Hello,

We make moulded plastic construction toys, and our school customers keep asking for a robot that pupils can build. We would like a small modular wheeled robot with a gripper, made of plug-together modules and blocks. It should fetch loose pieces from a table and drop them into a tray that it carries. We expect to sell 10,000 sets a year.

Children from eight up build it by hand, without tools or loose cables. They teach it by moving its joints by hand, and it repeats the motion. It must lift pieces of 30 g that are 20 to 40 mm across, and drive about with them. We would like at least 0.2 m/s, a turn within a 500 mm wide lane, and 5 mm of clearance for cables on the table. One charge should last 90 minutes of lessons.

The finished robot has to park in our classroom trays, 320 x 180 x 160 mm inside, and weigh no more than 700 g. It must take ordinary toy bricks with 4.8 mm studs at 8 mm pitch, and 4.8 mm cross axles. Please keep to a 7.4 V supply, which our repair bench is set up for. It should charge from our 9 V, 1 A adapter with its 3.5 x 1.3 mm barrel plug. The battery may only be reached with a tool.

The works cost should stay below 120 euros a set. Our toolroom can build moulds with slides, but only slides that travel square to the mould's opening. Assembly is by hand, with simple bench tools.

Could you send us a proposal?

Kind regards

## Design

## What 30 g at arm's length asks for

The arm sets the first load. The middle of the grip lies 92 mm from the arm's hinge, so the payload gives 0.29 N x 92 mm = 27 mNm. The arm itself, estimated at 55 g with its centre about 45 mm out, adds 24 mNm. The hinge needs about 51 mNm with the arm level.

The chassis must turn in a 500 mm lane, clear 5 mm and fit the parking tray. The cost aim at 10,000 sets favours few kinds of piece, each used often.

## A grid that suits the bricks

Modules are 40 mm cubes and blocks 20 mm cubes. Forty is five stud pitches of 8 mm, so a 5 x 5 stud plate covers one module face and the studs keep their pitch onto the next plate. A 40 mm cube also just holds the battery with its two boards, or two small gearmotors. Wheels of 54 mm put the axle at 27 mm and leave 7 mm under the cubes.

## Steering by bending the chassis

The rear wheels have a motor each, so steering by wheel speed alone is tempting. It would have to drag the front tyres sideways: about 4 N x 0.8 x the 70 mm wheelbase = 220 mNm. The rear tyres, 30 mm off centre with some 2 N on them when the arm is over the tray, can give 2 x 0.8 x 30 = 48 mNm. That loses.

Instead, a powered hinge joins the front and rear chassis. With a loaded tray as well, the rear tyres carry up to about 3 N. With the rear wheels turning along, the hinge drags their tyres sideways, 3 N x 0.8 x 40 mm = 96 mNm, too near the servo's rated 100 mNm to count on. With the wheels held still, the tyres scrub at a radius of 50 mm, which takes 120 mNm: over the rating, but below the stall torque of 200 mNm. So the wheels have to be driven while it steers. The same hinge module serves as the arm's joint, which saves a set of moulds.

The hinge could swing 90° each way, but here the rear tyres meet the outriggers just past 42°. The front axle's turning radius is then (30 cos 42° + 40) / sin 42° = 93 mm. The outriggers carry the front wheels and two prongs, which leave 80 mm between them for the open fingers.

## One servo for four joints

Steering, column, arm and grip use one bought servo: 0.1 Nm rated, 0.2 Nm stalled, 150°/s, with a slip clutch and a feedback wire for teaching by hand. A stronger one for the arm would be a second part to stock, and the arm needs only half the rating.

In the hinge the servo lies across a tongue 20.8 mm wide, with its output on the pivot. Two acetal plates in the fork have journals of 7 and 9 mm that run in the tongue's walls, so the servo carries little besides torque. The idle journal is hollow and passes the lead.

The column turns 180°, from straight ahead to the tray. Its cap has a lip that runs under a flange on the base, which takes the tilting load. Slip rings would allow endless turning, but half a turn is enough. Two coiled leads in a drum do it for less.

## A grip that needs no current

A servo that squeezes the piece would stand stalled while it carries. Here a spring shuts three fingers and the servo only opens them. The spring has seven coils of 0.9 mm wire on a mean diameter of 8.3 mm, which gives about 1.67 N/mm. It pushes a round rack with 16 N shut and 24 N open, and the rack turns toothed heels of 6.4 mm pitch radius.

Shut, each tip presses with 16 / 3 x 6.4 / 40 = 0.85 N. With a friction of 0.2, three tips hold 0.5 N against the payload's 0.29 N. The crank has a throw of 2.8 mm and meets about 20 N at mid-stroke, so it needs 56 mNm. With the fingers shut it stands 0.6 mm clear of the yoke that it pushes, and the servo rests.

Fingers opened by hand leave the crank behind, so the servo's feedback can't teach the grip. A Hall sensor on the gripper board reads the yoke instead, by a 2 mm cube magnet in it. The magnet's middle lies 4.8 mm from the sensor with the fingers shut and 9.2 mm with them open. That gives 1.2 T x 8 mm³ / (2π x 4.8³ mm³) = 14 mT shut and 2 mT open, within the sensor's 21 mT. The magnet is glued in, behind the gripper's screws. Its hold is to be tested before release, because a swallowed magnet can injure a child.

## Driven wheels

Each rear wheel has a 150:1 gearmotor, geared 16 to 18. Stalled, it gives 0.14 Nm, or 5 N at the tread, so the tyres slip first. The motor's 0.128 Nm on a pitch radius of 4.8 mm loads a tooth with 27 N. On a nylon tooth 3.35 mm wide that is about 43 MPa, so the driven gear is glass-filled PA6. The pinion is steel, because the shaft's small flat would crush a plastic bore.

## Joining modules by hand, with the wiring inside

Modules turn in steps of 90°, so a connector keyed one way won't do. Four spring pins stand at four different radii and meet a centre pad and three gold rings. The plug goes in at 45° and turns square under four lugs. Sprung detents should hold about 0.45 Nm, an estimate still to be tested, against the servo's 0.2 Nm.

Four-core leads carry supply, ground and two data lines inside the modules. Blocks hold by cross pegs 3.5 mm long, tight by 0.02 mm over the ends of their arms, so that a hand can part them. Moulded sizes scatter by at least as much, so their hold has to be tested and the moulds trimmed to it.

## Power

The pack is 7.4 V, 500 mAh. Ninety minutes leave a mean of 0.5 / 1.5 = 0.33 A. All drives stalled would take 3.5 A, and the pack gives 5 A. A fuse and two electronic fuses protect the bus. The charging jack sits under the keys.

## What the moulds ask of the shapes

At these numbers nearly everything plastic is injection moulded. One socket disc is used 15 times a set, and one cube half four times. Printing would save tools, but not at 150,000 discs a year or with peg fits of hundredths.

Shells and blocks are ABS, most sliding pieces acetal, and the loaded yoke, horn and axle sockets glass-filled nylon. Hinges and column split lengthwise, so their halves need no slides.

The 60° prism has cross holes in its sloping faces, where the toolroom has no slanting slides. Its wall is 1 mm there, so that the mould's halves can meet in the holes.

## Assembly and service

Boards are tested first, and those of the sockets and plugs are staked on. The battery core and the motor unit are built outside their cubes, with their leads plugged in, then lowered into one half and closed with four screws. Hinges and column close round their servos in the same way. A faulty module twists off and opens with a screwdriver.

## Check against the brief

- **Parking tray:** met, at about 280 x 160 x 137 mm of 320 x 180 x 160 mm, with the arm lowered to the table.
- **Mass:** estimated at 580 g of the 700 g allowed, to be weighed.
- **Lifting 30 g:** met on torque, 51 of 100 mNm. The grip's friction is to be tested.
- **Pieces of 20 to 40 mm:** met; the fingertips close to 3 mm from the axis and open to about 30 mm. At the arm's lowest they grip some 12 mm above the table.
- **Driving with 30 g:** missed with the arm level ahead. The payload hangs 142 mm before the front axle and takes 0.29 x 142 / 70 = 0.6 N off the driven wheels, which have little to spare. The robot must drive with the arm raised or over the tray, so the main board's program will have to put it there before the wheels turn with the grip shut. If it tips, the prongs catch it after about 5°. The short wheelbase causes this, and it stays open: the buyer has to be asked whether driving that way will do, or else the wheelbase must grow.
- **Tray:** pieces fall a few centimetres into it, because its walls and the drive module keep the open fingers from going lower. Whether they stay in is to be tested. Missed for 40 mm pieces: the walls stand 40 mm apart, so such a piece has no play and may stay on the slopes above. They must stand farther apart before release; how far the rear tyres and the steering torque allow has to be worked out, and the model doesn't have it yet.
- **Speed:** met by calculation, 120 rpm x 54 mm x π = 0.34 m/s against 0.2 m/s; to be tested under load.
- **Lane:** met on size, within 500 mm; the prongs sweep a circle of about 370 mm, and an arm held out sideways one of about 470 mm, or 490 mm with a 40 mm piece. With a loaded tray the steering torque has almost no margin, on an estimated tyre load. That load has to be worked out and the torque tested; if it is higher, the tray must carry less or the servo be stronger.
- **Clearance:** met, 7 mm against 5 mm.
- **Teaching by hand:** provided for in the column, hinges and wheels, and in the grip by the sensor that reads the yoke's travel, at the price of two more small parts; to be tested.
- **90 minutes:** not shown. At up to 0.05 A each, the electronics of eight modules could take 0.4 A through linear regulators, over the mean of 0.33 A. The whole draw has to be worked out, then tested.
- **Bricks, axles, 7.4 V and adapter:** met, with 4.8 mm studs at 8 mm pitch, 4.8 mm cross holes, a 7.4 V pack and a 3.5 x 1.3 mm jack that takes 0.5 A of the adapter's 1 A at 9 V.
- **No tools or loose cables, battery behind screws:** met.
- **Assembly with simple bench tools:** open. The cubes' six end discs are welded by ultrasound; unless the works has a welder, which is still to be asked, they need a glued joint.
- **Cost:** not costed; that has to be done against the 120 euros before release. The shared servo, hinge, disc and cube half serve it.

design.py (build123d, millimetres) builds the pieces and their assembly, and ends with product, the parts list, where each made piece names the folder of its shop programs. Its other words: bodies: what moves as one, the first standing still; joins: how the copies of a body hold; joints: a tree, each at 0 in the pose drawn; stops: copies that meet at the end of a range; couples: gears, screws, belts and cables; followers: pushed along until they touch; rolls: how it runs on the floor; springs: their two ends; cables: drawn only; order: each copy with the way it comes from, and how far; show: about six seconds of the product at work; set: formed after fitting; along: threaded on before the wire is fixed; beside: lies by the product; yearly: how many are made in a year; spec: the ratings, loads, sizes and flows of such a product; drives: what moves each axis; tools: tool points with their payload. Part 1 of 3:

FILE: design.py
import math

from build123d import *
from build123d.topology import topo_explore_connected_faces


# ---- The grid. A face with a hole or socket stands GAP shy of the grid, a face with a peg or plug GAP proud of it.
MODULE, BLOCK, GAP = 40, 20, 0.05
FACE, BLOCK_FACE = MODULE / 2 - GAP, BLOCK / 2 - GAP
DRAFT, RING_DRAFT, LAND = 0.6, 3, 2.9  # what grips is straight for LAND, and drafted beyond
WALL, RIB, EDGE, LEAD_IN = 1.8, 1.2, 0.25, 0.3
CORNER_R, RIB_R = 0.8, 0.5  # inside corners of rooms, and the roots of ribs and bosses
SHUT_OFF, GATE_RELIEF = 3, 0.5  # the lean where a mould's halves shut on each other, and how far a gate's scar lies below a seating face

# ---- Cross holes, pegs and studs: the toy-brick standard of 4.8 mm cross axles and 4.8 mm studs at 8 mm pitch
CROSS, CROSS_ARM, TIGHT = 4.8, 1.8, 0.02  # a peg is tight over the ends of its arms only
SNUG = 0.04  # of inner pieces, which flats drive and their neighbours trap
PEG, PEG_TIP, PEG_HOLE, SLEEVE = 3.5, 25, 4, 6.8  # a hole leaves room for the gate's scar on a peg's tip
CROSSES = [(x * BLOCK / 2, y * BLOCK / 2) for x in (-1, 1) for y in (-1, 1)]
STUD_D, STUD_H, STUD_PITCH, STUDS, PLATE_T = 4.8, 1.7, 8, 5, 3.2
BLOCK_WALL, POCKET, POCKET_AT, POCKET_DEPTH = 1.2, (4.6, 4.6), 6.4, 6
PRISM_H = BLOCK * math.sqrt(3) / 2
PRISM_LAND, PRISM_WINDOW = 0.4, (3.2, 7.8)
SIXTY_WALL, SIXTY_SLOT, SIXTY_PEG = 1, 2.2, 3.9  # a thin wall lets the mould's halves meet in the slanting cross holes
STATIONS = [-BLOCK / 2, 0, BLOCK / 2]  # of a double block's cross holes
PIN_BORE = 5.4

# ---- Thread-forming screws
SCREW_D, LONG_SCREW, SHORT_SCREW, SCREW_HEAD = 1.7, 16, 6, (3.2, 1.4)
PILOT, CLEARANCE, COUNTERBORE, BOSS, WIDE_BOSS = 1.38, 1.9, 3.6, 4, 5.6

# ---- Twist-lock coupling: in at 45 degrees, locked when square
DISC_D, DISC_T, DISC_RIM, DISC_PLAY = 35.4, 2, 1.4, 0.15
TAB, TAB_T = [(7.4, 10), (11.7, 10), (11.7, 13.6), (13.4, 15.3), (13.4, 16.4), (7.4, 16.4)], 1.2
SOCKET_D, SOCKET_COLLAR, SOCKET_DEPTH, SLEEVE_DEPTH = 16, 18.8, 3.2, 4.4
LUG_ANGLES, LUG_SPAN, LUG_ROOT, LUG_BACK = (45, 135, 225, 315), 36, 13.5, 1.4
NECK_D, NECK_BORE, NECK_H, PLUG_LUG_D = 13.2, 10.8, 2.75, 15.7
LUG_PLAY, LUG_RAMP = 0.1, (1, 0.4)
DETENT_AT, DETENT_D, DETENT_H, DETENT_DRAFT = 9.2, 1.6, 0.45, 30
LEAF_D, LEAF_T, LEAF_SLOT, LEAF_ROOM = 20.2, 1.5, 1, 21.4  # each detent stands on a leaf of 13 N/mm
LEAF_ROOT, LEAF_TIP, LEAF_GAP = 5, 51, 7  # degrees
PLUG_D, PLUG_T, PLUG_LIP, PLUG_FLATS = 20.8, 2.1, 1.1, 23
CONTACT_PITCH = 2.54
CONTACTS = [((k - 1.75) * CONTACT_PITCH, 0) for k in range(4)]  # a quarter pitch off centre: one pin to each ring
STAKE_D, STAKE_HEAD, STAKE_FOOT = 1.8, (2.8, 0.6), 3.2
SOCKET_STAKES, PLUG_STAKES = [(-11, 0), (11, 0)], [(0, -8.6), (0, 8.6)]
BOARD_T, BOARD_SEAT = 0.8, 3.3
WINDOW_D, WINDOW_FLANGE, WINDOW_AT, GLUE_LINE = 3.5, (4.4, 1), 4.7, 0.05

# ---- Cube modules
POST_AT, CUBE_SCREW_SEAT = 16.5, 11
LEDGE_TIP, LEDGE_GAP = 12.9, 2  # ribs on the posts grip what lies in the split plane
KEY_PITCH, PLAY_KEY, SMALL_KEY, KEY_PLAY = 10, 10.4, 7.2, 0.2
KEYS = [((0, 0), PLAY_KEY), ((-KEY_PITCH, 0), SMALL_KEY), ((KEY_PITCH, 0), SMALL_KEY), ((0, KEY_PITCH), SMALL_KEY)]
LIGHT_AT, JACK_AT, JACK_NOSE = (0, -8.9), (0, -14.4), 4.2
JACK_D, JACK_LENGTH, MAT_T, SWITCH_H, KEY_GAP = 5, 8, 0.8, 1.6, 0.2
CRADLE_IN, CRADLE_WALL, CRADLE_CORNER, CRADLE_EAR = 12.8, 1.1, 11, 14.9
CARD_T, CARD_TABS, CARD_TAB = 1, (-7.5, 7.5), 4
MAIN_CARD_Y, POWER_CARD_Y = -13.6, -6.8  # rear faces; the pack has 1.3 to swell before the charger
CRADLE_FRONT, CARD_GAP = MAIN_CARD_Y - CARD_T - 1.2, POWER_CARD_Y - CARD_T - MAIN_CARD_Y
LINK_AT, LINK_PITCH, LINK_SOCKET_H = (7.6, -1.4), 1.27, 4.4  # a board-to-board header of 2 x 4 pins joins the cards
PACK, PACK_Y = (25.2, 16, 25.2), 3.7  # 7.4 V 500 mAh
CRADLE_BACK = PACK_Y + PACK[1] / 2 + CRADLE_WALL + 0.25
SPEAKER, SPEAKER_AT = (10, 2.5), (7, 10.2)  # it sounds through a cross hole of the face behind the battery

# ---- Twin drive
RECESS_D, RECESS_DEPTH, DRIVE_LIGHT_AT = 5.2, 2, (0, 12.5)
RECESSES = [(x * BLOCK / 2, y * BLOCK / 2) for x in (-1, 1) for y in (-1, 0, 1)]
GEAR_MODULE, PINION_TEETH, WHEEL_TEETH, BACKLASH = 0.6, 16, 18, 0.08  # 43 MPa at the root in a stall
GEAR_CENTRES, MOTOR_ANGLE = GEAR_MODULE * (PINION_TEETH + WHEEL_TEETH) / 2, 39  # the motors lie below the axle, so far from plumb
MOTOR_X, MOTOR_Z = GEAR_CENTRES * math.sin(math.radians(MOTOR_ANGLE)), -GEAR_CENTRES * math.cos(math.radians(MOTOR_ANGLE))
MOTOR, GEARBOX, MOTOR_BOSS, MOTOR_SHAFT, MOTOR_FLAT = (10, 12, 24), 9, (4, 0.7), 3, 2.5  # N20 gearmotor
ENCODER_BOARD, ENCODER_MAGNET, ENCODER_LENGTH, SHAFT_LENGTH = (0.2, 0.8), (7.65, 2), 4.5, 4.5  # its encoder; the shaft is ordered cut to length
MOTOR_SIDE, MOTOR_FLOOR, MOTOR_TOP = MOTOR_X + MOTOR[1] / 2 + GAP, MOTOR_Z - MOTOR[0] / 2, MOTOR_Z + MOTOR[0] / 2 + GAP
GEAR_FROM, GEAR_TO, HUB_D, STUB_D, STUB_FROM, AXLE_SOCKET = 13.3, 16.65, 7.4, 3, 9, 5.5
DRIVE_SCREWS, DRIVE_BOARD_Z, MOTOR_PLUG_H = [(0, -4), (0, 4)], 3.8, 6.3  # the plugs are JST SH, mated
RUN = 0.2  # play of moulded bearings

# ---- Servo, output on its z axis
SERVO_NOSE, SERVO_TAIL, SERVO_W, SERVO_H = 5.2, 14.3, 9, 14.5
SERVO_BOSS, OUTPUT_D, OUTPUT_FLATS, OUTPUT_H = (7, 1), 4.6, 3.2, 3.6

# ---- Hinge: each half is drawn with its plug face on x = 0, the pivot at PIVOT and its split on z = 0
PIVOT = MODULE / 2 + GAP
KNUCKLE_R, WEDGE_HALF, WEDGE_LAND, HINGE_WALL = 10, 19.1, 0.7, 1.6
BASE_H, BASE_NECK, BASE_BLEND, FORK_H = 9, 10.5, 0.5, 9.7
TONGUE, CHEEK, CHEEK_PLATE_T, CHEEK_PLATE_R = 10.4, 10.6, 1.4, 8.9
TONGUE_SCREWS, TONGUE_SCREW_SEAT = [(11.6, -7.3), (11.6, 7.3)], 8.9
FORK_SCREW, FORK_SCREW_SEAT, FORK_SLOT = (7, 3.4), 10.8, (5.9, 8.1)
HINGE_SERVO_Z, DOWEL_D, DOWEL_AT = 7.8, 1.5, (2, 15.2)
IDLE_JOURNAL, IDLE_BORE = 9, 6.4  # the bus lead's JST ACH plug, 5.4 x 1.4, passes through

# ---- Column: each half is drawn with its plug face on x = 0, its axis on x and its split on z = 0
BARREL_R = 19.9
COLUMN_H, COLUMN_BASE, COLUMN_CAP = MODULE + 2 * GAP, 24.9, 15.1
JOURNAL_R, FLANGE_R, FLANGE_T, LIP_T, NECK_IN = 16.7, 17.9, 1.2, 1.2, 15.4
BASE_SCREW, BASE_SCREW_SEAT, CAP_SCREW, CAP_SCREW_SEAT = (8.6, -14), 9.8, (9.4, 7.8), 9.4
FLUTE_W, FLUTE_DEPTH, BASE_FLUTE, CAP_FLUTE = 4.6, 0.7, 18, 7
COLUMN_SERVO_X, HORN_T, HORN_HUB = 22, 4, 7.4
DECK, DECK_NOTCH = (22.15, 23.45), (9.2, 11.6, 2.2)  # the floor of the leads' drum, and their way through it
DRUM_R, DRUM_ROOF, DRUM_WALL, DRUM_WINDOW = 13.2, 26.7, 1, (6.4, 2.6, 5.4)  # a window passes a plug
STOP_X, STOP_R, STOP_Z = (24.6, 27.2), (DRUM_R + 0.3, 15.1), 2.8  # outside the drum; the horn's finger meets these 3 degrees beyond the range

# ---- Gripper: drawn hanging from its socket face on z = 0; sizes along it are depths below that face
GRIP_BASE, GRIP_BARREL, GRIP_END, NOSE_R, NOSE_T = 14.2, 34, 40.5, 3, 1.3
FINGER_ANGLES, FINGER_PIN_R, FINGER_PIN_AT, FINGER_PIN = (0, 120, 240), 13, 35, (2, 14)
FINGER_W, FINGER_T, FINGER_ROOT, FINGER_PITCH, FINGER_BEND = 9.8, 9.6, 12.3, 10, 30
FINGER_OPEN, FINGER_RANGE, FINGER_SLOT, SLOT_FROM = 39, (-8, 32), 10.2, 30.8
HEEL_MODULE, HEEL_TEETH, HEEL_PHASE, HEEL_T = 0.8, 16, 8, 6.4  # the heel has four teeth of such a wheel
HEEL_R = HEEL_MODULE * HEEL_TEETH / 2
RACK_R, RACK_FROM, RACK_TO, RACK_BORE, RACK_FLOOR = FINGER_PIN_R - HEEL_R, 28, 38.15, 9.4, 1
RACK_BOSS, RACK_SPIGOT, RACK_KEY = (4.6, 0.2), 3.2, (2, 4)  # the key stands in the yoke's fork, and holds the rack while its screw is driven
RACK_OPEN, RACK_SHUT = [HEEL_R * math.radians(a) for a in FINGER_RANGE]
RACK_WAY, HEEL_ROOM = RACK_R + HEEL_MODULE + RUN, FINGER_PIN_AT - HEEL_R - 1.2
RACK_ROOM, NOSE_ROOF = RACK_FROM - RACK_SHUT, GRIP_END - NOSE_T
SPRING_D, SPRING_WIRE, SPRING_COILS, SPRING_FREE, SPRING_SEAT = 9.2, 0.9, 7, 23.8, NOSE_ROOF + 0.3  # wide and soft, to last for millions of strokes
SPRING_FITTED = SPRING_SEAT - RACK_FROM - RACK_FLOOR
GRIP_SERVO_X, GRIP_SERVO_AT, CRANK_R, CRANK_PIN, CRANK_FACE = -4.5, 15.6, 2.8, 3, -10.4
CRANK_OPEN, CRANK_CLEAR = 60, -72  # degrees below level; at the second the pin is 0.6 clear of the yoke of shut fingers
YOKE_T, YOKE_Y, YOKE_SPAN, YOKE_NOTCH, YOKE_FOOT = 2.6, (-5.5, 7.5), (12.4, 29.2), (-1, 4.8), (5.4, 3.6)
YOKE_X, YOKE_FORK, RAIL_TOP, LIP_TOP = CRANK_FACE - RUN / 2 - YOKE_T / 2, 2, 9, 21.5
YOKE_SOLE = RACK_FROM - RACK_BOSS[1]
GRIP_MAGNET = 2  # a cube in the yoke, its poles along the gripper; a Hall sensor on the board above reads its travel
GRIP_MAGNET_AT = ((YOKE_Y[0] + YOKE_NOTCH[0]) / 2, -YOKE_SPAN[0] - RIB - GRIP_MAGNET / 2)
PIN_CHEEK = (1.2, 1.7)  # two of these hold each end of a finger's pin
CLAMP_SCREW, CLAMP_SCREW_AT = (2, 6, 8), (-1.6, 7.4)  # thread, length and washer head of the screw that holds the servo down
NOSE_SCREW_R, NOSE_BOSS = RACK_WAY + 2.5, 5
GRIP_SCREW_Y, GRIP_SCREW_AT, GRIP_SCREW_SEAT, GRIP_TAB_X = 7.8, 10.6, 16.2, (10, 14.9)
GRIP_BOARD_AT, GRIP_BOARD_SCREWS, GRIP_PROPS = 6.8, [(-7.5, -10.5), (7, 10.5)], [(-2, -12.5), (9.6, -5.6)]
CRANK_DROP = CRANK_R * math.sin(math.radians(CRANK_OPEN)) + RACK_OPEN
CRANK_POSE, YOKE_PAD = math.degrees(math.asin(CRANK_DROP / CRANK_R)), GRIP_SERVO_AT + CRANK_DROP + CRANK_PIN / 2

# ---- Sensor disc
SENSOR_D, SENSOR_H, SENSOR_WALL, SENSOR_RIBS = 39.7, 10, 1.6, 90
SENSOR_SLOT, SENSOR_EYE, SENSOR_EYES, SENSOR_LIGHT = (14, 5), (6.4, 6), [(0, -9.6), (0, 9.6)], (-12.9, 0)
SENSOR_SCREWS, SENSOR_SCREW_SEAT = [(-9.5, -10), (9.5, 10)], 1.9

# ---- Wheel: drawn on the face that carries it, axis z
TYRE_D, TYRE_Z, TREAD_BLOCKS, TREAD_ROWS, TREAD_DEPTH = 54, (1.6, 18.8), 30, 4, 0.6
RIM_D, RIM_BED, RIM_BORE, RIM_Z, RIM_FLANGE = 44.4, 41.6, 38.6, (1.9, 18.5), 1.3
RIM_KEY = 3  # two ribs on the bed drive the tyre
BAR_W, BAR_Z, BAR_HOLE_AT, WHEEL_HUB, HUB_Z, HUB_GRIP = 9.6, (5, 12), 14.1, 8.4, (0.3, 14.5), 11.5
PIN_HEAD_Z, PIN_END_Z = -BLOCK_FACE - SLEEVE / 2 - RUN / 2, RUN - BLOCK  # the head ends just short of the next block, which backs it when a wheel is pushed on

# ---- Sockets on the boards: x, y, and the way that the lead leaves
BUS = ["GND", "SDA", "VBUS", "SCL"]  # by spring pin
SOCKET_H, WIRE_D = 1.4, 0.55  # JST ACH with AWG 28 FEP wire: 2.5 A on its two supply contacts
RING_SOCKETS, PLUG_SOCKET = [(0, 4.4, 90), (0, -4.4, 270)], (-2.4, -3.6, 270)
SERVO_BUS_SOCKET, SERVO_SOCKET = (-4.4, -11.8, 90), (-5.4, 9.4, 0)
GRIP_BUS_SOCKET, GRIP_SOCKET = (-3, 1.5, 90), (5, 1.5, 90)  # both face the open end of the base
PACK_SOCKET, JACK_SOCKET, SPEAKER_SOCKET = (6.8, 7.6, 0), (-3.5, -8.6, 90), (0, 5.4, 90)
POWER_BUS_SOCKETS = [(3.4, -8.6, 270), (-9, 3, 180)]
DRIVE_BUS_SOCKET, MOTOR_SOCKETS = (-7.6, -8.2, 180), [(-6.8, 9.2, 90), (6.8, -9.2, 270)]
JUNCTION_SOCKETS = [(9, 0, 0), (0, 9, 90), (-9, 0, 180), (0, -9, 270), (0, 0, 90), (0, 0, 270)]  # the last is underneath

# ---- The build
AXLE_Z = TYRE_D / 2
FRONT_AXLE_X, STEER_X, REAR_AXLE_X = BLOCK / 2, MODULE, 2 * MODULE
ARM_DROP, ARM_SWING = 57, 90
COLUMN_RANGE = (-180, 0)  # from straight ahead to the tray; half way, the cap's index flute meets the base's
STEER_SWING = 42  # the hinge itself swings 90 each way; in this build the rear tyres meet the outriggers just beyond this
LOAD_AT, LOAD_TURN, TRAY_LOAD_AT = (-92, 8), 40, (129.8, -9)

ORIGIN = [(0, 0)]


# ---- Sketches and features that many pieces share

def discs(d, at=ORIGIN):
    with BuildSketch() as sketch:
        with Locations(*at):
            Circle(d / 2)
    return sketch.sketch


def rects(w, h, at=ORIGIN, r=0, angle=0):
    with BuildSketch() as sketch:
        with Locations(*at):
            RectangleRounded(w, h, r, rotation=angle) if r else Rectangle(w, h, rotation=angle)
    return sketch.sketch


def span(xs, ys):
    """A rectangle between two x and two y."""
    return rects(abs(xs[1] - xs[0]), abs(ys[1] - ys[0]), [(sum(xs) / 2, sum(ys) / 2)])


def outline(*points):
    with BuildSketch() as sketch:
        Polygon(*points, align=None)
    return sketch.sketch


def crosses(at=ORIGIN, more=0, angle=0):
    with BuildSketch() as sketch:
        with Locations(*at):
            Rectangle(CROSS + more, CROSS_ARM + more, rotation=angle)
            Rectangle(CROSS_ARM + more, CROSS + more, rotation=angle)
    return sketch.sketch


def peg_section(at=ORIGIN, more=0):
    with BuildSketch() as sketch:
        with Locations(*at):
            Rectangle(CROSS + TIGHT + more, CROSS_ARM + more)
            Rectangle(CROSS_ARM + more, CROSS + TIGHT + more)
    return sketch.sketch


def flatted(d, xs):
    """A round shaft or bore with flats at the two x."""
    with BuildSketch() as sketch:
        Circle(d / 2)
        add(span(xs, (-d, d)), mode=Mode.INTERSECT)
    return sketch.sketch


def output_section(more=0):
    return flatted(OUTPUT_D + more, (-(OUTPUT_FLATS + more) / 2, (OUTPUT_FLATS + more) / 2))


def polar(r, angle):
    return r * math.cos(math.radians(angle)), r * math.sin(math.radians(angle))


def sectors(inner_d, outer_d, spans):
    """Pieces of a ring, each between two angles."""
    with BuildSketch() as sketch:
        for start, end in map(sorted, spans):
            Polygon((0, 0), polar(outer_d, start), polar(outer_d, end), align=None)
        Circle(outer_d / 2, mode=Mode.INTERSECT)
        Circle(inner_d / 2, mode=Mode.SUBTRACT)
    return sketch.sketch


def lugs(inner_d, outer_d):
    """The four ring sectors of the twist lock."""
    return sectors(inner_d, outer_d, [(a - LUG_SPAN / 2, a + LUG_SPAN / 2) for a in LUG_ANGLES])


def leaf_sectors(inner_d, outer_d, end):
    """Four sectors in pairs, from the leaves' roots on the x axis to that angle."""
    return sectors(inner_d, outer_d, [(root + s * LEAF_ROOT, root + s * end) for root in (0, 180) for s in (-1, 1)])


def gear(module, teeth, angles=None):
    """Involute teeth of 20 degrees on their root circle: all round, or at the given angles only."""
    pitch = module * teeth / 2
    base, root, tip = pitch * math.cos(math.radians(20)), pitch - 1.25 * module, pitch + module
    involute = lambda r: math.tan(a := math.acos(min(base / r, 1))) - a
    half = lambda r: math.degrees((math.pi * module / 2 - BACKLASH) / (2 * pitch) + involute(pitch) - involute(r))
    with BuildSketch() as sketch:
        Circle(root)
        for angle in angles or [360 * k / teeth for k in range(teeth)]:
            flanks = [[polar(r, angle + side * half(r)) for r in (root - module / 2, base, (pitch + tip) / 2 - module / 4, tip)] for side in (-1, 1)]
            with BuildLine():
                for flank in flanks:
                    Line(*flank[:2])
                    ThreePointArc(*flank[1:])
                Line(flanks[0][0], flanks[1][0])
                Line(flanks[0][-1], flanks[1][-1])
            make_face()
    return sketch.sketch


def rise(sketch, z0, z1, draft=0, plane=Plane.XY, mode=Mode.ADD):
    """Extrudes a sketch from height z0 to z1 over a plane; draft narrows it toward z1."""
    way = (0, 0, math.copysign(1, z1 - z0))
    solids = extrude(sketch, abs(z1 - z0), dir=way, mode=Mode.PRIVATE).solids()
    if draft:
        solids = [s.draft(s.faces().filter_by(Plane.XY, reverse=True), Plane((0, 0, 0), z_dir=way), draft) for s in solids]
    add([plane.location * Pos(0, 0, z0) * s for s in solids], mode=mode)


def sink(sketch, z0, z1, draft=0, plane=Plane.XY):
    rise(sketch, z0, z1, draft, plane, Mode.SUBTRACT)


def hollow(sketch, z0, z1, r=CORNER_R):
    """A drafted room from its mouth at z0 to its floor at z1, with rounded inside corners."""
    with BuildPart() as room:
        rise(sketch, z0, z1, DRAFT)
        fillet([e for e in room.edges() if abs(e.center().Z - z0) > r], r)
    add(room.part, mode=Mode.SUBTRACT)


def inside_corners(part):
    """The edges where two faces meet in a sharp inside corner."""
    def sharp(edge):
        normals = [Face(face).normal_at(edge @ 0.5) for face in topo_explore_connected_faces(edge)]
        return normals[0].get_angle(normals[-1]) > 30 and edge.is_interior

    return part.edges().filter_by(sharp)


def lead_in(sketch, z0, z1, plane=Plane.XY):
    """Chamfers the mouth, at z0, of a hole that runs toward z1."""
    sink(sketch, z0 + math.copysign(LEAD_IN, z1 - z0), z0, -45, plane)


def bore(sketch, z0, z1, plane=Plane.XY):
    """A hole that grips: chamfered and straight at its mouth, and drafted further in."""
    land = z0 + math.copysign(LAND, z1 - z0)
    sink(sketch, z0, land, plane=plane)
    sink(sketch, land, z1, DRAFT, plane)
    lead_in(sketch, z0, z1, plane)


def cross_pegs(at, face, end, tip=PEG_TIP):
    """Pegs that grip over LAND, and taper to their tips."""
    land = face + math.copysign(LAND, end - face)
    rise(peg_section(at), face, land)
    rise(peg_section(at), land, end, tip)


def pilots(at, z0, z1, plane=Plane.XY):
    sink(discs(PILOT, at), z0, z1, DRAFT, plane)


def spun(*points):
    """A solid of revolution about z, from (radius, z) points."""
    with BuildPart() as part:
        revolve(Plane.XZ * outline(*points), Axis.Z)
    return part.part


def screw_way(at, seat, top, bottom=0):
    """A counterbore from the top down to the screw's seat, and its clearance hole."""
    sink(discs(COUNTERBORE + 2 * lean(top - seat), at), top, seat, DRAFT)
    sink(discs(CLEARANCE + 2 * lean(seat - bottom), at), bottom, seat, DRAFT)


def lean(depth, angle=DRAFT):
    return depth * math.tan(math.radians(angle))


def side_plane(angle):
    """An upright plane through the z axis that faces that way; its y is the piece's z."""
    return Plane(origin=(0, 0, 0), x_dir=(*polar(1, angle + 90), 0), z_dir=(*polar(1, angle), 0))


def stakes(at, root, seat, staked):
    """Feet for a board on the -z side, with pegs that are headed over it by heat."""
    head_d, head_h = STAKE_HEAD
    rise(discs(STAKE_FOOT, at), -root, -seat)
    rise(discs(STAKE_D, at), -seat, -seat - BOARD_T - (0 if staked else head_h * (head_d / STAKE_D) ** 2))
    if staked:
        rise(discs(head_d, at), -seat - BOARD_T, -seat - BOARD_T - head_h)


def detents(mode, more=0):
    rise(discs(DETENT_D + more, [polar(DETENT_AT, a) for a in LUG_ANGLES]), 0, (DETENT_H + more / 4) * (1 if mode == Mode.ADD else -1), DETENT_DRAFT, mode=mode)


def twist_socket(wall, staked):
    """The socket in a face on z = 0 whose body lies below it."""
    rise(discs(SOCKET_COLLAR), -wall, -SOCKET_DEPTH)
    sink(discs(SOCKET_D), 0, -SOCKET_DEPTH)
    sink(discs(SOCKET_D + 0.6), 0, -0.3, 45)
    rise(lugs(LUG_ROOT, SOCKET_D + 1), -0.35, -LUG_BACK)
    detents(Mode.SUBTRACT, 0.1)
    stakes(SOCKET_STAKES, wall, SOCKET_DEPTH, staked)


def lug_windows():
    return leaf_sectors(NECK_D - 0.1, PLUG_LUG_D + 0.2, LUG_ANGLES[0] + LUG_SPAN / 2 + 1)


def under_leaves():
    return leaf_sectors(NECK_D - 0.1, LEAF_ROOM, LEAF_TIP + LEAF_GAP)


def twist_plug():
    """The plug on a face on z = 0. Its lugs have a ramp at each end, its detents stand on leaves, and the mould reaches under each lug through a window."""
    back, (run, lift) = LUG_BACK + LUG_PLAY, LUG_RAMP
    with BuildPart() as plug:
        rise(lugs(NECK_D - 1, PLUG_LUG_D), back, NECK_H)
        for angle in LUG_ANGLES:
            for s in (-1, 1):
                sink(outline((-s * run, back), (s * run, back), (s * run, back + 2 * lift)), 0, PLUG_LUG_D, plane=side_plane(angle + s * LUG_SPAN / 2))
        rise(discs(NECK_D), 0, NECK_H)
        chamfer(plug.faces().sort_by(Axis.Z)[-1].outer_wire().edges(), 0.3)
    for d, depth in ((LEAF_D + 2 * LEAF_SLOT, PLUG_LIP), (LEAF_ROOM, LEAF_T)):
        sink(leaf_sectors(PLUG_LUG_D, d, LEAF_TIP + LEAF_GAP) - leaf_sectors(NECK_D, LEAF_D, LEAF_TIP), 0, -depth)
    sink(under_leaves(), -LEAF_T, -PLUG_T)
    sink(lug_windows(), 0, -PLUG_T)
    add(plug.part)
    detents(Mode.ADD)
    sink(discs(NECK_BORE), -PLUG_T, NECK_H - 1.1, DRAFT)
    sink(discs(1.7, CONTACTS), 0, NECK_H)


def face_disc():
    """A disc for a cube's face: its thin rim lies on the posts, and four tabs reach behind the wall and key it."""
    with BuildPart() as disc:
        rise(discs(DISC_D), 0, -DISC_T)
        chamfer(disc.edges().sort_by(Axis.Z)[-1], 0.2)
        sink(rects(5, DISC_D, [(s * POST_AT, 0) for s in (-1, 1)]), -DISC_RIM, -DISC_T)
        for u in (-1, 1):
            for v in (-1, 1):
                rise(outline(*[(u * a, v * b) for a, b in TAB]), -DISC_T, -DISC_T - TAB_T)
    return disc.part


def plug_flange(more=0):
    with BuildSketch() as sketch:
        RegularPolygon((PLUG_FLATS + more) / 2, 6, major_radius=False)
    return sketch.sketch


def plug_seat(top):
    """Half of the plug's seat in the end wall on x = 0, with two ribs behind the flange."""
    flat = PLUG_FLATS / 2 + GAP
    corner = flat / math.cos(math.radians(30))
    sink(discs(PLUG_D + 0.1), -1, PLUG_T, plane=Plane.YZ)
    with BuildPart() as recess:
        rise(span((PLUG_LIP - lean(flat), PLUG_T + 0.6), (-corner - 1, corner + 1)), 0, flat, DRAFT)
        rise(plug_flange(2 * GAP), 0, 2 * PLUG_T, plane=Plane.YZ, mode=Mode.INTERSECT)
    add(recess.part, mode=Mode.SUBTRACT)
    sink(span((PLUG_LIP, PLUG_T + 0.6), (-2, 2)), PLUG_D / 2 - 1, flat + GATE_RELIEF)  # room for the scar of the plug's gate
    for y in (-4.5, 4.5):
        rise(span((PLUG_T - 0.5, BOARD_SEAT - GAP), (y - 0.7, y + 0.7)), top, flat, DRAFT)
        rise(span((PLUG_T + 0.02, BOARD_SEAT - 0.15), (y - 0.6, y + 0.6)), flat, flat - 1.8)


def window_hole(at, z0, z1, plane=Plane.XY):
    sink(discs(WINDOW_D, [at]), z0, z1, plane=plane)


def flute(length):
    """The index groove, along x from 0, cut into a surface on z = 0."""
    r = (FLUTE_W ** 2 / 4 + FLUTE_DEPTH ** 2) / (2 * FLUTE_DEPTH)
    with BuildPart() as tool:
        with BuildSketch(Plane.XY.offset(r - FLUTE_DEPTH)):
            SlotCenterToCenter(2 * length - FLUTE_W, 2 * r)
            split(bisect_by=Plane.XZ)
        revolve(axis=Axis((0, 0, r - FLUTE_DEPTH), (1, 0, 0)))
    return tool.part


# ---- Blocks: open toward -z, where the peg stands

def block_peg(at, root, face):
    rise(peg_section(at, 2 * lean(root - face)), root, face, DRAFT)
    cross_pegs(at, face, face - PEG)


def box_block(stations, pegs, bored=False):
    """A block with a bar across it at each station, which holds the cross holes of its sides."""
    end, mouth, under = stations[-1] + BLOCK_FACE, -BLOCK / 2 - GAP, -SLEEVE / 2
    along = [(x, 0) for x in stations]
    with BuildPart() as block:
        rise(rects(2 * end, 2 * BLOCK_FACE), mouth, BLOCK_FACE)
        chamfer([e for e in block.edges() if e.center().Z > mouth + 1], EDGE)
        sink(rects(2 * (end - BLOCK_WALL), 2 * (BLOCK_FACE - BLOCK_WALL)), mouth, BLOCK_FACE - BLOCK_WALL, DRAFT)
        rise(rects(BLOCK_FACE, SLEEVE + 0.3, [(s * (end - BLOCK / 4 - 0.5), 0) for s in (-1, 1)]), BLOCK_FACE - 1, under, DRAFT)
        rise(rects(2 * end - 1, RIB + 2 * lean(BLOCK_FACE - 1 - under)), BLOCK_FACE - 1, under, DRAFT)
        rise(rects(SLEEVE + 0.3, 2 * BLOCK_FACE - 1, along), BLOCK_FACE - 1, under, DRAFT)
        for x in pegs:
            rise(rects(2 * BLOCK_FACE - 1 - abs(x) / 2, RIB, [(1.25 * x, 0)]), under, mouth + 1.5, DRAFT)
            rise(rects(RIB, 2 * BLOCK_FACE - 1, [(x, 0)]), under, mouth + 1.5, DRAFT)
        corners = inside_corners(block)
        fillet(corners.group_by(Axis.Z)[-1] + corners.filter_by(Axis.Z, tolerance=2 * DRAFT), BLOCK_WALL / 2)
        block_peg([(x, 0) for x in pegs], under, mouth)
        for angle in (0, 180):
            bore(crosses(), end, end - PEG_HOLE, side_plane(angle))
            bore(crosses(along), BLOCK_FACE, BLOCK_FACE - PEG_HOLE, side_plane(angle + 90))
        sink(rects(*POCKET, [(s * (stations[-1] + POCKET_AT), 0) for s in (-1, 1)]), BLOCK_FACE, BLOCK_FACE - POCKET_DEPTH, DRAFT)
        sink(crosses([(x, s * POCKET_AT) for x in stations for s in (-1, 1)], -0.1), BLOCK_FACE, BLOCK_FACE - POCKET_DEPTH, DRAFT)
        if bored:
            sink(discs(PIN_BORE, along[::2]), BLOCK_FACE, under + BLOCK_WALL, DRAFT)
            sink(discs(PIN_BORE + 2 * lean(BLOCK_FACE - under)), under, BLOCK_FACE, DRAFT)
        else:
            bore(crosses(along), BLOCK_FACE, under + BLOCK_WALL)
    return block.part


def make_cube_block():
    return box_block([0], [0])


def make_double_block():
    return box_block(STATIONS, STATIONS[::2])


def make_axle_block():
    return box_block(STATIONS, STATIONS[::2], bored=True)


def prism_body(wall=0):
    """The right-angled prism, or with a wall the room in it: the hole face looks to +x."""
    mouth, slope = -BLOCK / 2 - GAP, (GAP + wall) * math.sqrt(2)
    with BuildPart() as body:
        rise(rects(2 * BLOCK, 2 * (BLOCK_FACE - wall), [(BLOCK_FACE - wall - BLOCK + (0 if wall else 1), 0)]), mouth, BLOCK / 2, DRAFT)
        toe, top = mouth + slope + PRISM_LAND, BLOCK_FACE - slope - PRISM_LAND
        rise(outline((toe, mouth), (BLOCK_FACE, mouth), (BLOCK_FACE, top), (top + slope, top), (toe, toe - slope)), -BLOCK, BLOCK, plane=Plane.XZ, mode=Mode.INTERSECT)
    return body.part


def make_prism():
    mouth, under = -BLOCK / 2 - GAP, -SLEEVE / 2
    with BuildPart() as prism:
        add(prism_body())
        add(prism_body(BLOCK_WALL), mode=Mode.SUBTRACT)
        with BuildPart():
            rise(span((BLOCK_FACE - PEG_HOLE - BLOCK_WALL, BLOCK_FACE), (-SLEEVE / 2 - 0.3, SLEEVE / 2 + 0.3)), BLOCK_FACE, under, DRAFT)
            rise(rects(2 * BLOCK_FACE, RIB + 0.2), BLOCK / 4, mouth + 1.5, DRAFT)
            rise(rects(RIB + 0.2, 2 * BLOCK_FACE), BLOCK / 4, mouth + 1.5, DRAFT)
            add(prism_body(BLOCK_WALL / 2), mode=Mode.INTERSECT)
        fillet(inside_corners(prism), BLOCK_WALL / 2)
        with BuildPart():
            rise(crosses(more=0.4), BLOCK / 4, mouth, DRAFT)
            add(prism_body(BLOCK_WALL / 2), mode=Mode.INTERSECT)
        cross_pegs(ORIGIN, mouth, mouth - PEG)
        bore(crosses(), BLOCK_FACE, BLOCK_FACE - PEG_HOLE, side_plane(0))
        # the window that cores out the tip has a floor parallel to the slope
        (low, high), skin = PRISM_WINDOW, 1.6
        sink(outline((BLOCK / 2, low), (BLOCK / 2, high), (high + skin, high), (low + skin + 1.3, low + 1.3), (low + skin + 1.3, low)), -2.6, 2.6, plane=Plane.XZ)
    return prism.part


def slant_plane(side):
    """A sloping face of the 60 degree prism, with its origin in the middle of the face."""
    x, z = polar(1, 30)
    return Plane(origin=(side * BLOCK / 4, 0, PRISM_H / 2), x_dir=(0, 1, 0), z_dir=(side * x, 0, z)).offset(-GAP)


def sixty_body(wall=0):
    """The 60 degree prism on z = 0, or with a wall the room in it."""
    apex = PRISM_H - 2 * (GAP + wall)
    half = lambda z: lean(apex - z, 30)
    toe, top = -GAP + PRISM_LAND, apex - PRISM_LAND
    with BuildPart() as body:
        rise(rects(2 * BLOCK, 2 * (BLOCK_FACE - wall * BLOCK_WALL / SIXTY_WALL)), -GAP, PRISM_H, DRAFT)
        profile = [(half(toe), -GAP), (half(toe), toe), (half(top), top)]
        rise(outline(*profile, *[(-x, z) for x, z in reversed(profile)]), -BLOCK, BLOCK, plane=Plane.XZ, mode=Mode.INTERSECT)
    return body.part


def sixty_notch(side):
    """A slide reaches through the cross hole and notches the post for the neighbour's peg."""
    level, half = slant_plane(side).origin.Z, CROSS / 2 * math.cos(math.radians(30))
    return span((side * 0.6, side * BLOCK), (level - half, level + half - SIXTY_WALL / 2))


def make_sixty_prism():
    with BuildSketch() as peg:
        Rectangle(SIXTY_PEG, CROSS_ARM + TIGHT)
        Rectangle(CROSS_ARM, CROSS + TIGHT)
    with BuildPart() as prism:
        add(sixty_body())
        add(sixty_body(SIXTY_WALL), mode=Mode.SUBTRACT)
        with BuildPart():  # two ribs grip the neighbours' pegs and carry the post
            rib = RIB + 2 * lean(PRISM_H)
            rise(rects(2 * BLOCK, rib, [(0, s * (CROSS / 2 + rib / 2 - lean(0.6 * PRISM_H))) for s in (-1, 1)]), PRISM_H, 1.5, DRAFT)
            rise(rects(CROSS_ARM + 0.6, CROSS + RIB), PRISM_H, 1.5, DRAFT)
            rise(peg.sketch, -GAP, PRISM_H, -DRAFT)
            add(sixty_body(SIXTY_WALL / 2), mode=Mode.INTERSECT)
        rise(peg.sketch, -GAP, -GAP - LAND)
        rise(peg.sketch, -GAP - LAND, -GAP - PEG, PEG_TIP)
        for side in (-1, 1):
            sink(crosses() + rects(SIXTY_SLOT, CROSS), 0, -SIXTY_WALL, plane=slant_plane(side))
            sink(sixty_notch(side), -SIXTY_SLOT / 2, SIXTY_SLOT / 2, plane=Plane.XZ)
    return prism.part


def make_stud_plate():
    with BuildPart() as plate:
        rise(rects(2 * FACE, 2 * FACE, r=0.4), 0, PLATE_T, DRAFT)
        with BuildSketch(Plane.XY.offset(PLATE_T)):
            with GridLocations(STUD_PITCH, STUD_PITCH, STUDS, STUDS):
                Circle(STUD_D / 2)
        extrude(amount=STUD_H)
        chamfer(plate.edges().group_by(Axis.Z)[-1], 0.2)
        sink(rects(2 * (FACE - 1.5), 2 * (FACE - 1.5)), 0, PLATE_T - 1.4, DRAFT)
        for at in (-BLOCK / 2, BLOCK / 2):
            rise(rects(2 * FACE - 1, RIB, [(0, at)]), PLATE_T - 1, 0.3, 2)
            rise(rects(RIB, 2 * FACE - 1, [(at, 0)]), PLATE_T - 1, 0.3, 2)
        block_peg(CROSSES, PLATE_T - 1, 0)
    return plate.part


# ---- Wheels

def make_rim():
    z0, z1 = RIM_Z
    inner, bed, flange = RIM_BORE / 2, RIM_BED / 2, RIM_D / 2
    holes = [(0, -BAR_HOLE_AT), (0, BAR_HOLE_AT)]
    with BuildPart() as rim:
        add(spun((inner + 0.1, z0), (flange, z0), (flange, z0 + RIM_FLANGE), (bed, z0 + RIM_FLANGE + 0.1), (bed, z1 - RIM_FLANGE - 0.1),
                 (flange, z1 - RIM_FLANGE), (flange, z1), (inner + 0.2, z1), (inner, BAR_Z[0])))
        with BuildSketch() as windows:
            Circle(inner + 0.3)
            Rectangle(BAR_W, RIM_D, mode=Mode.SUBTRACT)
            fillet(windows.vertices(), 3)
        with BuildPart():
            rise(discs(RIM_BED - 0.5), *BAR_Z)
            sink(windows.sketch, BAR_Z[1], BAR_Z[0], DRAFT)
        sink(rects(BAR_W - 3, 2 * BAR_HOLE_AT), BAR_Z[0], BAR_Z[1] - 1.5, DRAFT)
        rise(discs(SLEEVE + 0.8, holes), BAR_Z[1] - 1, BAR_Z[0], DRAFT)
        rise(discs(WHEEL_HUB), BAR_Z[1], HUB_Z[0], DRAFT)
        rise(discs(WHEEL_HUB), BAR_Z[1], HUB_Z[1])
        chamfer(rim.faces().filter_by(Plane.XY).filter_by_position(Axis.Z, HUB_Z[1] - 0.1, HUB_Z[1] + 0.1).edges(), 0.4)
        sink(discs(7.4, holes), BAR_Z[1], BAR_Z[1] - 0.5)
        bore(crosses(holes, angle=45), BAR_Z[1] - 0.5, BAR_Z[0])
        sink(crosses(), HUB_Z[0], HUB_Z[0] + LAND)
        lead_in(crosses(), *HUB_Z)
        sink(crosses(more=2 * lean(HUB_GRIP - HUB_Z[0] - LAND)), HUB_GRIP, HUB_Z[0] + LAND, DRAFT)
        sink(discs(PIN_BORE + 0.1), HUB_Z[1], HUB_GRIP, DRAFT)
        rise(rects(2, RIM_KEY, [(s * bed, 0) for s in (-1, 1)]), z0 + 1, z1 - 1)
    return rim.part


def make_tyre():
    z0, z1 = TYRE_Z
    r, row = TYRE_D / 2, (z1 - z0) / TREAD_ROWS
    bed, seat = RIM_BED / 2 - 0.2, RIM_D / 2  # stretched on by 1 per cent
    inner, outer = RIM_Z[0] + RIM_FLANGE + 0.1, RIM_Z[1] - RIM_FLANGE - 0.1
    with BuildPart() as tyre:
        with BuildSketch(Plane.XZ) as section:
            Polygon((seat, z0), (r, z0), (r, z1), (seat, z1), (seat, outer), (bed, outer), (bed, inner), (seat, inner), align=None)
            fillet(section.vertices().group_by(Axis.X)[-1], 1.8)
            with Locations(*[(r, z0 + k * row) for k in range(1, TREAD_ROWS)]):
                Polygon((0.1, -0.35), (0.1, 0.35), (-0.4, 0.15), (-0.4, -0.15), align=None, mode=Mode.SUBTRACT)
        revolve(axis=Axis.Z)
        sink(rects(2, RIM_KEY, [(s * RIM_BED / 2, 0) for s in (-1, 1)]), z0, z1)
        for k in range(TREAD_ROWS):
            with BuildSketch() as grooves:
                with PolarLocations(r, TREAD_BLOCKS, 180 / TREAD_BLOCKS * (k % 2 + 0.5)):
                    Polygon((0.1, -0.85), (0.1, 0.85), (-TREAD_DEPTH, 0.35), (-TREAD_DEPTH, -0.35), align=None)
            sink(grooves.sketch, z0 + k * row, z0 + (k + 1) * row)
    return tyre.part


def make_cross_axle():
    start, end = -AXLE_SOCKET, HUB_GRIP - 0.1
    with BuildPart() as axle:
        rise(peg_section(), start, end, plane=Plane.YZ)
        revolve(outline((start, 0), (start, 2), (start + 1, 3), (end - 1, 3), (end, 2), (end, 0)), Axis.X, mode=Mode.INTERSECT)
    return axle.part


def make_wheel_pin():
    head, r = PIN_HEAD_Z, (PIN_BORE - RUN) / 2
    with BuildPart() as pin:
        add(spun((0, PIN_END_Z), (SLEEVE / 2, PIN_END_Z), (SLEEVE / 2 + lean(head - PIN_END_Z), head), (r + lean(-head), head), (r - lean(HUB_Z[0]), HUB_Z[0]), (0, HUB_Z[0])))
        cross_pegs(ORIGIN, HUB_Z[0], HUB_GRIP - 2, DRAFT)
        sink(discs(SLEEVE - 2 * RIB), PIN_END_Z, head - RIB, DRAFT)
        sink(discs(2.6), head - RIB, -1.5, DRAFT)
    return pin.part


# ---- Couplings

def make_socket_disc(staked=True):
    with BuildPart() as disc:
        add(face_disc())
        rise(discs(SLEEVE, CROSSES), -DISC_T, -SLEEVE_DEPTH)
        bore(crosses(CROSSES), 0, -SLEEVE_DEPTH)
        twist_socket(DISC_T, staked)
    return disc.part


def make_plug(staked=True):
    with BuildPart() as plug:
        rise(discs(PLUG_D), 0, -PLUG_T)
        rise(plug_flange(), -PLUG_LIP, -PLUG_T)
        twist_plug()
        stakes(PLUG_STAKES, PLUG_T, BOARD_SEAT, staked)
    return plug.part


def make_window():
    with BuildPart() as window:
        rise(discs(WINDOW_D - 2 * GLUE_LINE), 0, -WALL)
        chamfer(window.edges().sort_by(Axis.Z)[-1], 0.2)
        rise(discs(WINDOW_FLANGE[0]), -WALL, -WALL - WINDOW_FLANGE[1])
    return window.part


# ---- Cube modules: two halves that trap six discs

CORNERS = [(x * POST_AT, y * POST_AT) for x, y in ((1, 1), (-1, -1), (1, -1), (-1, 1))]


def half_shell(screwed):
    """Half a cube over its split plane; screws go in at these corners, and the others take their threads."""
    with BuildPart() as shell:
        rise(rects(2 * FACE, 2 * FACE, r=0.5), 0, FACE, DRAFT)
        chamfer(shell.edges().group_by(Axis.Z)[-1], EDGE)
        sink(rects(2 * (FACE - WALL), 2 * (FACE - WALL)), 0, FACE - DISC_T, DRAFT)
        for angle in (0, 90, 180, 270):
            sink(discs(DISC_D + DISC_PLAY), FACE - 3, FACE + 1, plane=side_plane(angle))
        rise(discs(WIDE_BOSS + 0.2, CORNERS), FACE - 1, 0, DRAFT)
        for x, y in CORNERS:
            middle = (POST_AT + LEDGE_TIP) / 2 / POST_AT
            rise(rects((POST_AT - LEDGE_TIP) * math.sqrt(2), RIB + 0.2, [(x * middle, y * middle)], angle=45 * x / y), FACE - 1, LEDGE_GAP / 2, DRAFT)
        sink(discs(DISC_D + DISC_PLAY), FACE - DISC_T, FACE)
        with BuildPart(mode=Mode.SUBTRACT):  # seats for the side discs on the posts
            for angle in (0, 90, 180, 270):
                rise(discs(DISC_D + DISC_PLAY), FACE - 3, FACE + 1, plane=side_plane(angle))
            across = 2 * (FACE - DISC_RIM + lean(FACE / 2))
            sink(rects(across, across), FACE, -1, DRAFT)
        for corner in CORNERS:
            if corner in screwed:
                screw_way([corner], CUBE_SCREW_SEAT, FACE)
            else:
                pilots([corner], 0, FACE - 5.5)
    return shell.part


def make_module_half():
    with BuildPart() as half:
        add(half_shell(CORNERS[:2]))
        for s in (-1, 1):  # the scar of the other half's gate stands in one of these
            sink(span((s * (POST_AT + 1), s * MODULE), (-s * (FACE - DISC_RIM + 0.2), -s * MODULE)), 0, GATE_RELIEF)
    return half.part


def make_controller_top():
    return half_shell([])


def make_controller_bottom():
    return half_shell(CORNERS)


def make_keypad_panel():
    with BuildPart() as panel:
        add(face_disc())
        for at, d in KEYS:
            sink(discs(d + KEY_PLAY, [at]), 0, -DISC_T)
        window_hole(LIGHT_AT, 0, -DISC_T)
        sink(discs(JACK_NOSE, [JACK_AT]), 0, -DISC_T)
        rise(rects(RIB, 3, [(s * (JACK_D + RIB) / 2, JACK_AT[1]) for s in (-1, 1)]), -DISC_T, -DISC_T - 2)
    return panel.part


def make_key_mat():
    back, board = -DISC_T - MAT_T, -(FACE + MAIN_CARD_Y - CARD_T)
    with BuildPart() as mat:
        rise(rects(17, 12.4, r=2), -DISC_T, back)
        for at, d in KEYS:
            rise(discs(d + 1.6, [at]), -DISC_T, back)
            rise(discs(d, [at]), -DISC_T, 0.3, 2)
            rise(discs(2.4, [at]), back, board + SWITCH_H + KEY_GAP, 2)
        fillet(mat.edges().group_by(Axis.Z)[-1], 0.4)
        rise(discs(2.4, [(x, y) for x in (-6.5, 6.5) for y in (-4.6, 4.6)]), back, board, 2)
    return mat.part


def cradle_ears(inner):
    """Four ears in the split plane, which fit round the posts and under their ribs."""
    with BuildSketch() as sketch:
        for x in (-1, 1):
            for y in (-1, 1):
                add(span((x * inner[0], x * CRADLE_EAR), (y * inner[1], y * CRADLE_EAR)))
        add(discs(WIDE_BOSS + 0.1, CORNERS), mode=Mode.SUBTRACT)
    return sketch.sketch


def battery_cradle_body():
    out, corner = CRADLE_IN + CRADLE_WALL, CRADLE_CORNER
    with BuildPart() as body:
        rise(span((-out - 0.15, out + 0.15), (POWER_CARD_Y - CARD_T, corner)), 0, out, DRAFT)
        rise(span((-corner - 1, corner + 1), (0, CRADLE_BACK)), 0, out, DRAFT)
        ends = span((-MODULE, MODULE), (POWER_CARD_Y - CARD_T, corner)) + span((-corner, corner), (0, MODULE))
        rise(ends, 0, out, SHUT_OFF, mode=Mode.INTERSECT)  # the walls' open ends lean
    return body.part


def make_battery_cradle():
    out, corner = CRADLE_IN + CRADLE_WALL, CRADLE_CORNER
    front, pack_front = CRADLE_FRONT, PACK_Y - PACK[1] / 2
    with BuildPart() as cradle:
        add(battery_cradle_body())
        rise(cradle_ears((corner - 2, corner - 2)), 0, LEDGE_GAP / 2)
        rise(span((-CRADLE_EAR, CRADLE_EAR), (-corner, POWER_CARD_Y + 1)), 0, LEDGE_GAP / 2)
        sink(span((-CRADLE_IN - 0.1, CRADLE_IN + 0.1), (-MODULE, CRADLE_BACK - CRADLE_WALL - GAP)), 0, CRADLE_IN, DRAFT)
        rise(span((-corner + 0.15, corner - 0.15), (front, 0)), CRADLE_IN, out)
        rise(span((-corner + 1, corner - 1), (pack_front - 1.3, pack_front - 0.1)), CRADLE_IN, CRADLE_IN - 2.5)
        sink(rects(CARD_TAB + 0.1, CARD_T + 0.1, [(x, y - CARD_T / 2) for x in CARD_TABS for y in (MAIN_CARD_Y, POWER_CARD_Y)]), CRADLE_IN, out)
        jack_stop = span((-RIB, RIB), (DISC_T + JACK_LENGTH + 2 * GAP - FACE, 0))
        sink(span((-4.5, 4.5), (front, POWER_CARD_Y)) - jack_stop, CRADLE_IN, out)  # way for the jack and the leads; the stop takes the charging plug's push
        for s in (-1, 1):  # these stiffen the front ears
            rise(span((s * (CRADLE_IN + 0.1), s * (out + 0.2)), (-corner - 0.6, POWER_CARD_Y - CARD_T + 0.5)), LEDGE_GAP / 2, 3)
    return cradle.part


def make_drive_face():
    with BuildPart() as face:
        add(face_disc())
        rise(discs(RECESS_D + 2, RECESSES), -DISC_T, -DISC_T - TAB_T)
        rise(discs(HUB_D + 3), -DISC_T, GEAR_TO + RUN / 2 - FACE)
        sink(discs(RECESS_D, RECESSES), 0, -RECESS_DEPTH, 2)
        sink(discs(HUB_D + RUN), -SLEEVE_DEPTH, 0, DRAFT)
        window_hole(DRIVE_LIGHT_AT, 0, -DISC_T)
    return face.part


def can_section(at=ORIGIN, more=0):
    """The motor's can, lying on one of its flats."""
    with BuildSketch() as sketch:
        with Locations(*at):
            Circle(MOTOR[1] / 2 + more)
        add(rects(MODULE, MOTOR[0], at[:1]), mode=Mode.INTERSECT)
    return sketch.sketch


def motor_ears():
    return cradle_ears((MOTOR_SIDE + 0.15, CRADLE_CORNER - 3))

def make_motor_cradle():
    """A tub for both motors. Each gearbox is held between an end wall and a saddle; behind each motor the tub is open for its encoder."""
    bottom, nose, shoulder = MOTOR_FLOOR - CRADLE_WALL, MOTOR[2] / 2 + GAP, MOTOR[2] / 2 - GEARBOX - GAP
    wide, reach = MOTOR_SIDE + lean(-MOTOR_FLOOR), CRADLE_CORNER + 0.5
    with BuildPart() as cradle:
        rise(rects(2 * (wide + CRADLE_WALL), MODULE), 0, bottom, DRAFT)
        rise(rects(MODULE, 2 * reach), 0, bottom, SHUT_OFF, mode=Mode.INTERSECT)  # the open ends lean
        rise(motor_ears(), 0, -LEDGE_GAP / 2)
        sink(rects(2 * wide, 2 * nose + 0.4), 0, MOTOR_FLOOR, DRAFT)
        with BuildPart():
            rise(rects(2 * wide, RIB, [(0, s * (shoulder - RIB / 2)) for s in (-1, 1)]), MOTOR_FLOOR, MOTOR_Z - 2.2)
            sink(can_section([(s * MOTOR_X, MOTOR_Z) for s in (-1, 1)], GAP), -nose, nose, plane=Plane.XZ)
        for s in (-1, 1):
            wall = span((0, s * reach), (s * nose, s * (GEAR_FROM - RUN / 2)))
            rise(span((0, s * reach), (0, s * (GEAR_FROM - RUN / 2))), MOTOR_FLOOR, bottom)
            rise(wall, MOTOR_FLOOR, MOTOR_Z + MOTOR_BOSS[0] / 2 + 0.5, DRAFT)
            boss = MOTOR_BOSS[0] + GAP
            sink(discs(boss, [(-MOTOR_X, MOTOR_Z)]) + rects(boss, boss, [(-MOTOR_X, MOTOR_Z + boss / 2)]), nose - 1, GEAR_FROM, plane=side_plane(90 * s))
    return cradle.part


def make_motor_cover():
    """Holds the motors down, takes the axle sockets' stubs, and carries the drive board."""
    end = GEAR_FROM - RUN / 2
    with BuildPart() as cover:
        rise(rects(2 * (MOTOR_SIDE + CRADLE_WALL), 2 * CRADLE_CORNER + 1) + motor_ears(), 0, LEDGE_GAP / 2)
        rise(rects(2 * MOTOR_SIDE, RIB, [(0, s * (STUB_FROM - 1.2)) for s in (-1, 1)]), 0, MOTOR_TOP)
        for s in (-1, 1):
            for z in (MOTOR_TOP, -MOTOR_TOP):
                rise(span((MOTOR_TOP, -MOTOR_TOP), (s * (STUB_FROM - 1.5), s * end)), 0, z)
        for z in (MOTOR_TOP, DRIVE_BOARD_Z):
            rise(discs(BOSS, DRIVE_SCREWS), 0, z, DRAFT)
        fillet(inside_corners(cover).filter_by(lambda e: e.length > LEDGE_GAP / 2 + 0.1), RIB_R)
        for s in (-1, 1):
            sink(discs(STUB_D + RUN), end, STUB_FROM - 0.4, DRAFT, side_plane(90 * s))
            lead_in(discs(STUB_D + RUN), end, 0, side_plane(90 * s))
        pilots(DRIVE_SCREWS, DRIVE_BOARD_Z, MOTOR_TOP + 0.8)
    return cover.part


def motor_shaft_section(more=0):
    return flatted(MOTOR_SHAFT + more, (-MOTOR_SHAFT, MOTOR_FLAT - (MOTOR_SHAFT - more) / 2))


def make_pinion():
    with BuildPart() as pinion:
        rise(gear(GEAR_MODULE, PINION_TEETH, [360 * k / PINION_TEETH - MOTOR_ANGLE for k in range(PINION_TEETH)]), GEAR_FROM, GEAR_TO - 2 * GAP)
        sink(motor_shaft_section(2 * GLUE_LINE), GEAR_FROM, GEAR_TO)  # the flat drives it, and retaining compound takes up the play
        lead_in(motor_shaft_section(2 * GLUE_LINE), GEAR_FROM, GEAR_TO)
    return pinion.part


def make_axle_socket():
    with BuildPart() as socket:
        rise(discs(STUB_D), GEAR_FROM, STUB_FROM, DRAFT)
        rise(discs(HUB_D), GEAR_TO, FACE, DRAFT)
        chamfer([socket.edges().sort_by(Axis.Z)[k] for k in (0, -1)], 0.3)
        rise(gear(GEAR_MODULE, WHEEL_TEETH, [360 * (k + 0.5) / WHEEL_TEETH - 90 - MOTOR_ANGLE for k in range(WHEEL_TEETH)]), GEAR_FROM, GEAR_TO)
        bore(crosses(), FACE, FACE - AXLE_SOCKET)
    return socket.part


# ---- Hinge

def wedge(height, neck, wall=0):
    """The side view of a hinge's foot, or with a wall of the room in it."""
    if not wall:
        points = [(0, WEDGE_HALF), (WEDGE_LAND, WEDGE_HALF), (height, neck)]
    else:
        slope = (WEDGE_HALF - neck) / (height - WEDGE_LAND)
        half = lambda x: WEDGE_HALF - slope * (x - WEDGE_LAND) - wall * math.hypot(1, slope)
        points = [(PLUG_T, half(PLUG_T) - 1), (PLUG_T + 1, half(PLUG_T + 1)), (height - wall, half(height - wall))]
    return outline(*[(x, -y) for x, y in points], *reversed(points))


def knuckle(start, r):
    """The round-nosed outline of a tongue or cheek, from x = start to beyond the pivot."""
    with BuildSketch() as sketch:
        add(span((start, PIVOT), (-r, r)))
        add(discs(2 * r, [(PIVOT, 0)]))
    return sketch.sketch


def dowel_pair():
    x, y = DOWEL_AT
    rise(discs(DOWEL_D + 1.6, [(x, -y), (x, y)]), FACE - 1, 0, DRAFT)
    rise(discs(DOWEL_D, [(x, y)]), 0, -1.6, 3)
    sink(discs(DOWEL_D + 0.1, [(x, -y)]), 0, 2)


def base_foot():
    with BuildSketch() as foot:
        add(wedge(BASE_H, BASE_NECK))
        fillet(foot.vertices().group_by(Axis.X)[0], BASE_BLEND)
    return foot.sketch


def hinge_base(screwed):
    """Half of the hinge's base and tongue; the servo's output comes through the screwed half."""
    pivot, roof = [(PIVOT, 0)], TONGUE - HINGE_WALL
    with BuildPart() as half:
        rise(base_foot(), 0, FACE, DRAFT)
        rise(knuckle(BASE_H - 2, KNUCKLE_R), 0, TONGUE, DRAFT)
        hollow(wedge(BASE_H, BASE_NECK, HINGE_WALL), 0, FACE - WALL, RIB_R)
        hollow(knuckle(BASE_H - 3, KNUCKLE_R - HINGE_WALL), 0, roof)
        plug_seat(FACE - 1)
        dowel_pair()
        for x, y in TONGUE_SCREWS:
            rise(rects(BOSS + 0.8, KNUCKLE_R - 0.5 - SERVO_W / 2, [(x, math.copysign(KNUCKLE_R - 0.5 + SERVO_W / 2, y) / 2)], r=1), TONGUE - 0.5, 0, DRAFT)
        rise(span((PIVOT + SERVO_NOSE, PIVOT + KNUCKLE_R - 0.8), (-RIB / 2 - 0.1, RIB / 2 + 0.1)), TONGUE - 0.5, 0, DRAFT)
        if screwed:
            rise(discs(SERVO_BOSS[0] + 2.8, pivot), roof, HINGE_SERVO_Z)
            screw_way(TONGUE_SCREWS, TONGUE_SCREW_SEAT, TONGUE)
            window_hole((WINDOW_AT, 0), FACE - WALL, FACE)
        else:
            rise(rects(6.6, RIB, [(PIVOT - 7.2, y) for y in (-3.7, 3.7)]), roof, SERVO_H - HINGE_SERVO_Z)  # the lead runs between these
            pilots(TONGUE_SCREWS, 0, TONGUE - 1.2)
        sink(discs((SERVO_BOSS[0] if screwed else IDLE_JOURNAL) + RUN, pivot), HINGE_SERVO_Z - 2, TONGUE)
    return half.part


def make_hinge_base_front():
    return hinge_base(True)


def make_hinge_base_back():
    return hinge_base(False)


def fork(screwed):
    """Half of the hinge's fork: a foot and one hollow cheek."""
    hand = 1 if screwed else -1
    post = [(FORK_SCREW[0], hand * FORK_SCREW[1])]
    with BuildPart() as half:
        rise(wedge(FORK_H, KNUCKLE_R), 0, FACE, DRAFT)
        rise(knuckle(FORK_H - 2, KNUCKLE_R), CHEEK, FACE, DRAFT)
        hollow(wedge(FORK_H, KNUCKLE_R, HINGE_WALL), 0, FACE - WALL, RIB_R)
        hollow(knuckle(FORK_H, CHEEK_PLATE_R - 0.6), CHEEK, FACE - WALL)
        sink(knuckle(FORK_H, CHEEK_PLATE_R), CHEEK, CHEEK + CHEEK_PLATE_T)
        sink(span((FORK_H - 3, FORK_H + 1), [-hand * y for y in FORK_SLOT]), 0, FACE - WALL - 2, DRAFT)  # lets the lead from the cheek into the foot
        plug_seat(FACE - 1)
        dowel_pair()
        rise(discs(BOSS + 0.3, post), FACE - 1, 0, DRAFT)
        if screwed:
            rise(discs(WIDE_BOSS + 0.6, post), FACE - 1, CHEEK + CHEEK_PLATE_T, DRAFT)
            rise(discs(WIDE_BOSS - 0.3, post), CHEEK + CHEEK_PLATE_T, FORK_SCREW_SEAT - 1.2)
            screw_way(post, FORK_SCREW_SEAT, FACE)
        else:
            pilots(post, 0, 8)
        sink(discs(3.6, [(PIVOT, 0)]), FACE, FACE - 0.4, 60)
    return half.part


def make_fork_front():
    return fork(True)


def make_fork_back():
    return fork(False)


def cheek_plate(driven):
    """Closes a cheek; its hollow journal runs in the tongue, and takes the servo's output or the lead."""
    pivot, tip, back = Plane(origin=(PIVOT, 0, 0)), HINGE_SERVO_Z + SERVO_BOSS[1] + 0.1, CHEEK + CHEEK_PLATE_T
    with BuildPart() as plate:
        rise(discs(SERVO_BOSS[0] if driven else IDLE_JOURNAL), CHEEK, tip, plane=pivot)
        rise(knuckle(FORK_H - SNUG / 2, CHEEK_PLATE_R + SNUG / 2), CHEEK, back)
        chamfer(plate.edges().group_by(Axis.Z)[0] + plate.edges().group_by(Axis.Z)[-1], LEAD_IN)
        if driven:
            bore(output_section(-SNUG), tip, back, pivot)
        else:
            sink(discs(IDLE_BORE), tip, back, DRAFT, pivot)
            lead_in(discs(IDLE_BORE), tip, back, pivot)
            lead_in(discs(IDLE_BORE - 0.1), back, tip, pivot)
    return plate.part


def make_cheek_plate():
    return cheek_plate(True)


def make_idle_plate():
    return cheek_plate(False)


# ---- Column

def about_x(*points):
    """The half above z = 0 of a solid of revolution about x, from (x, radius) points."""
    with BuildPart() as part:
        revolve(outline(*points), Axis.X, 180)
    return part.part
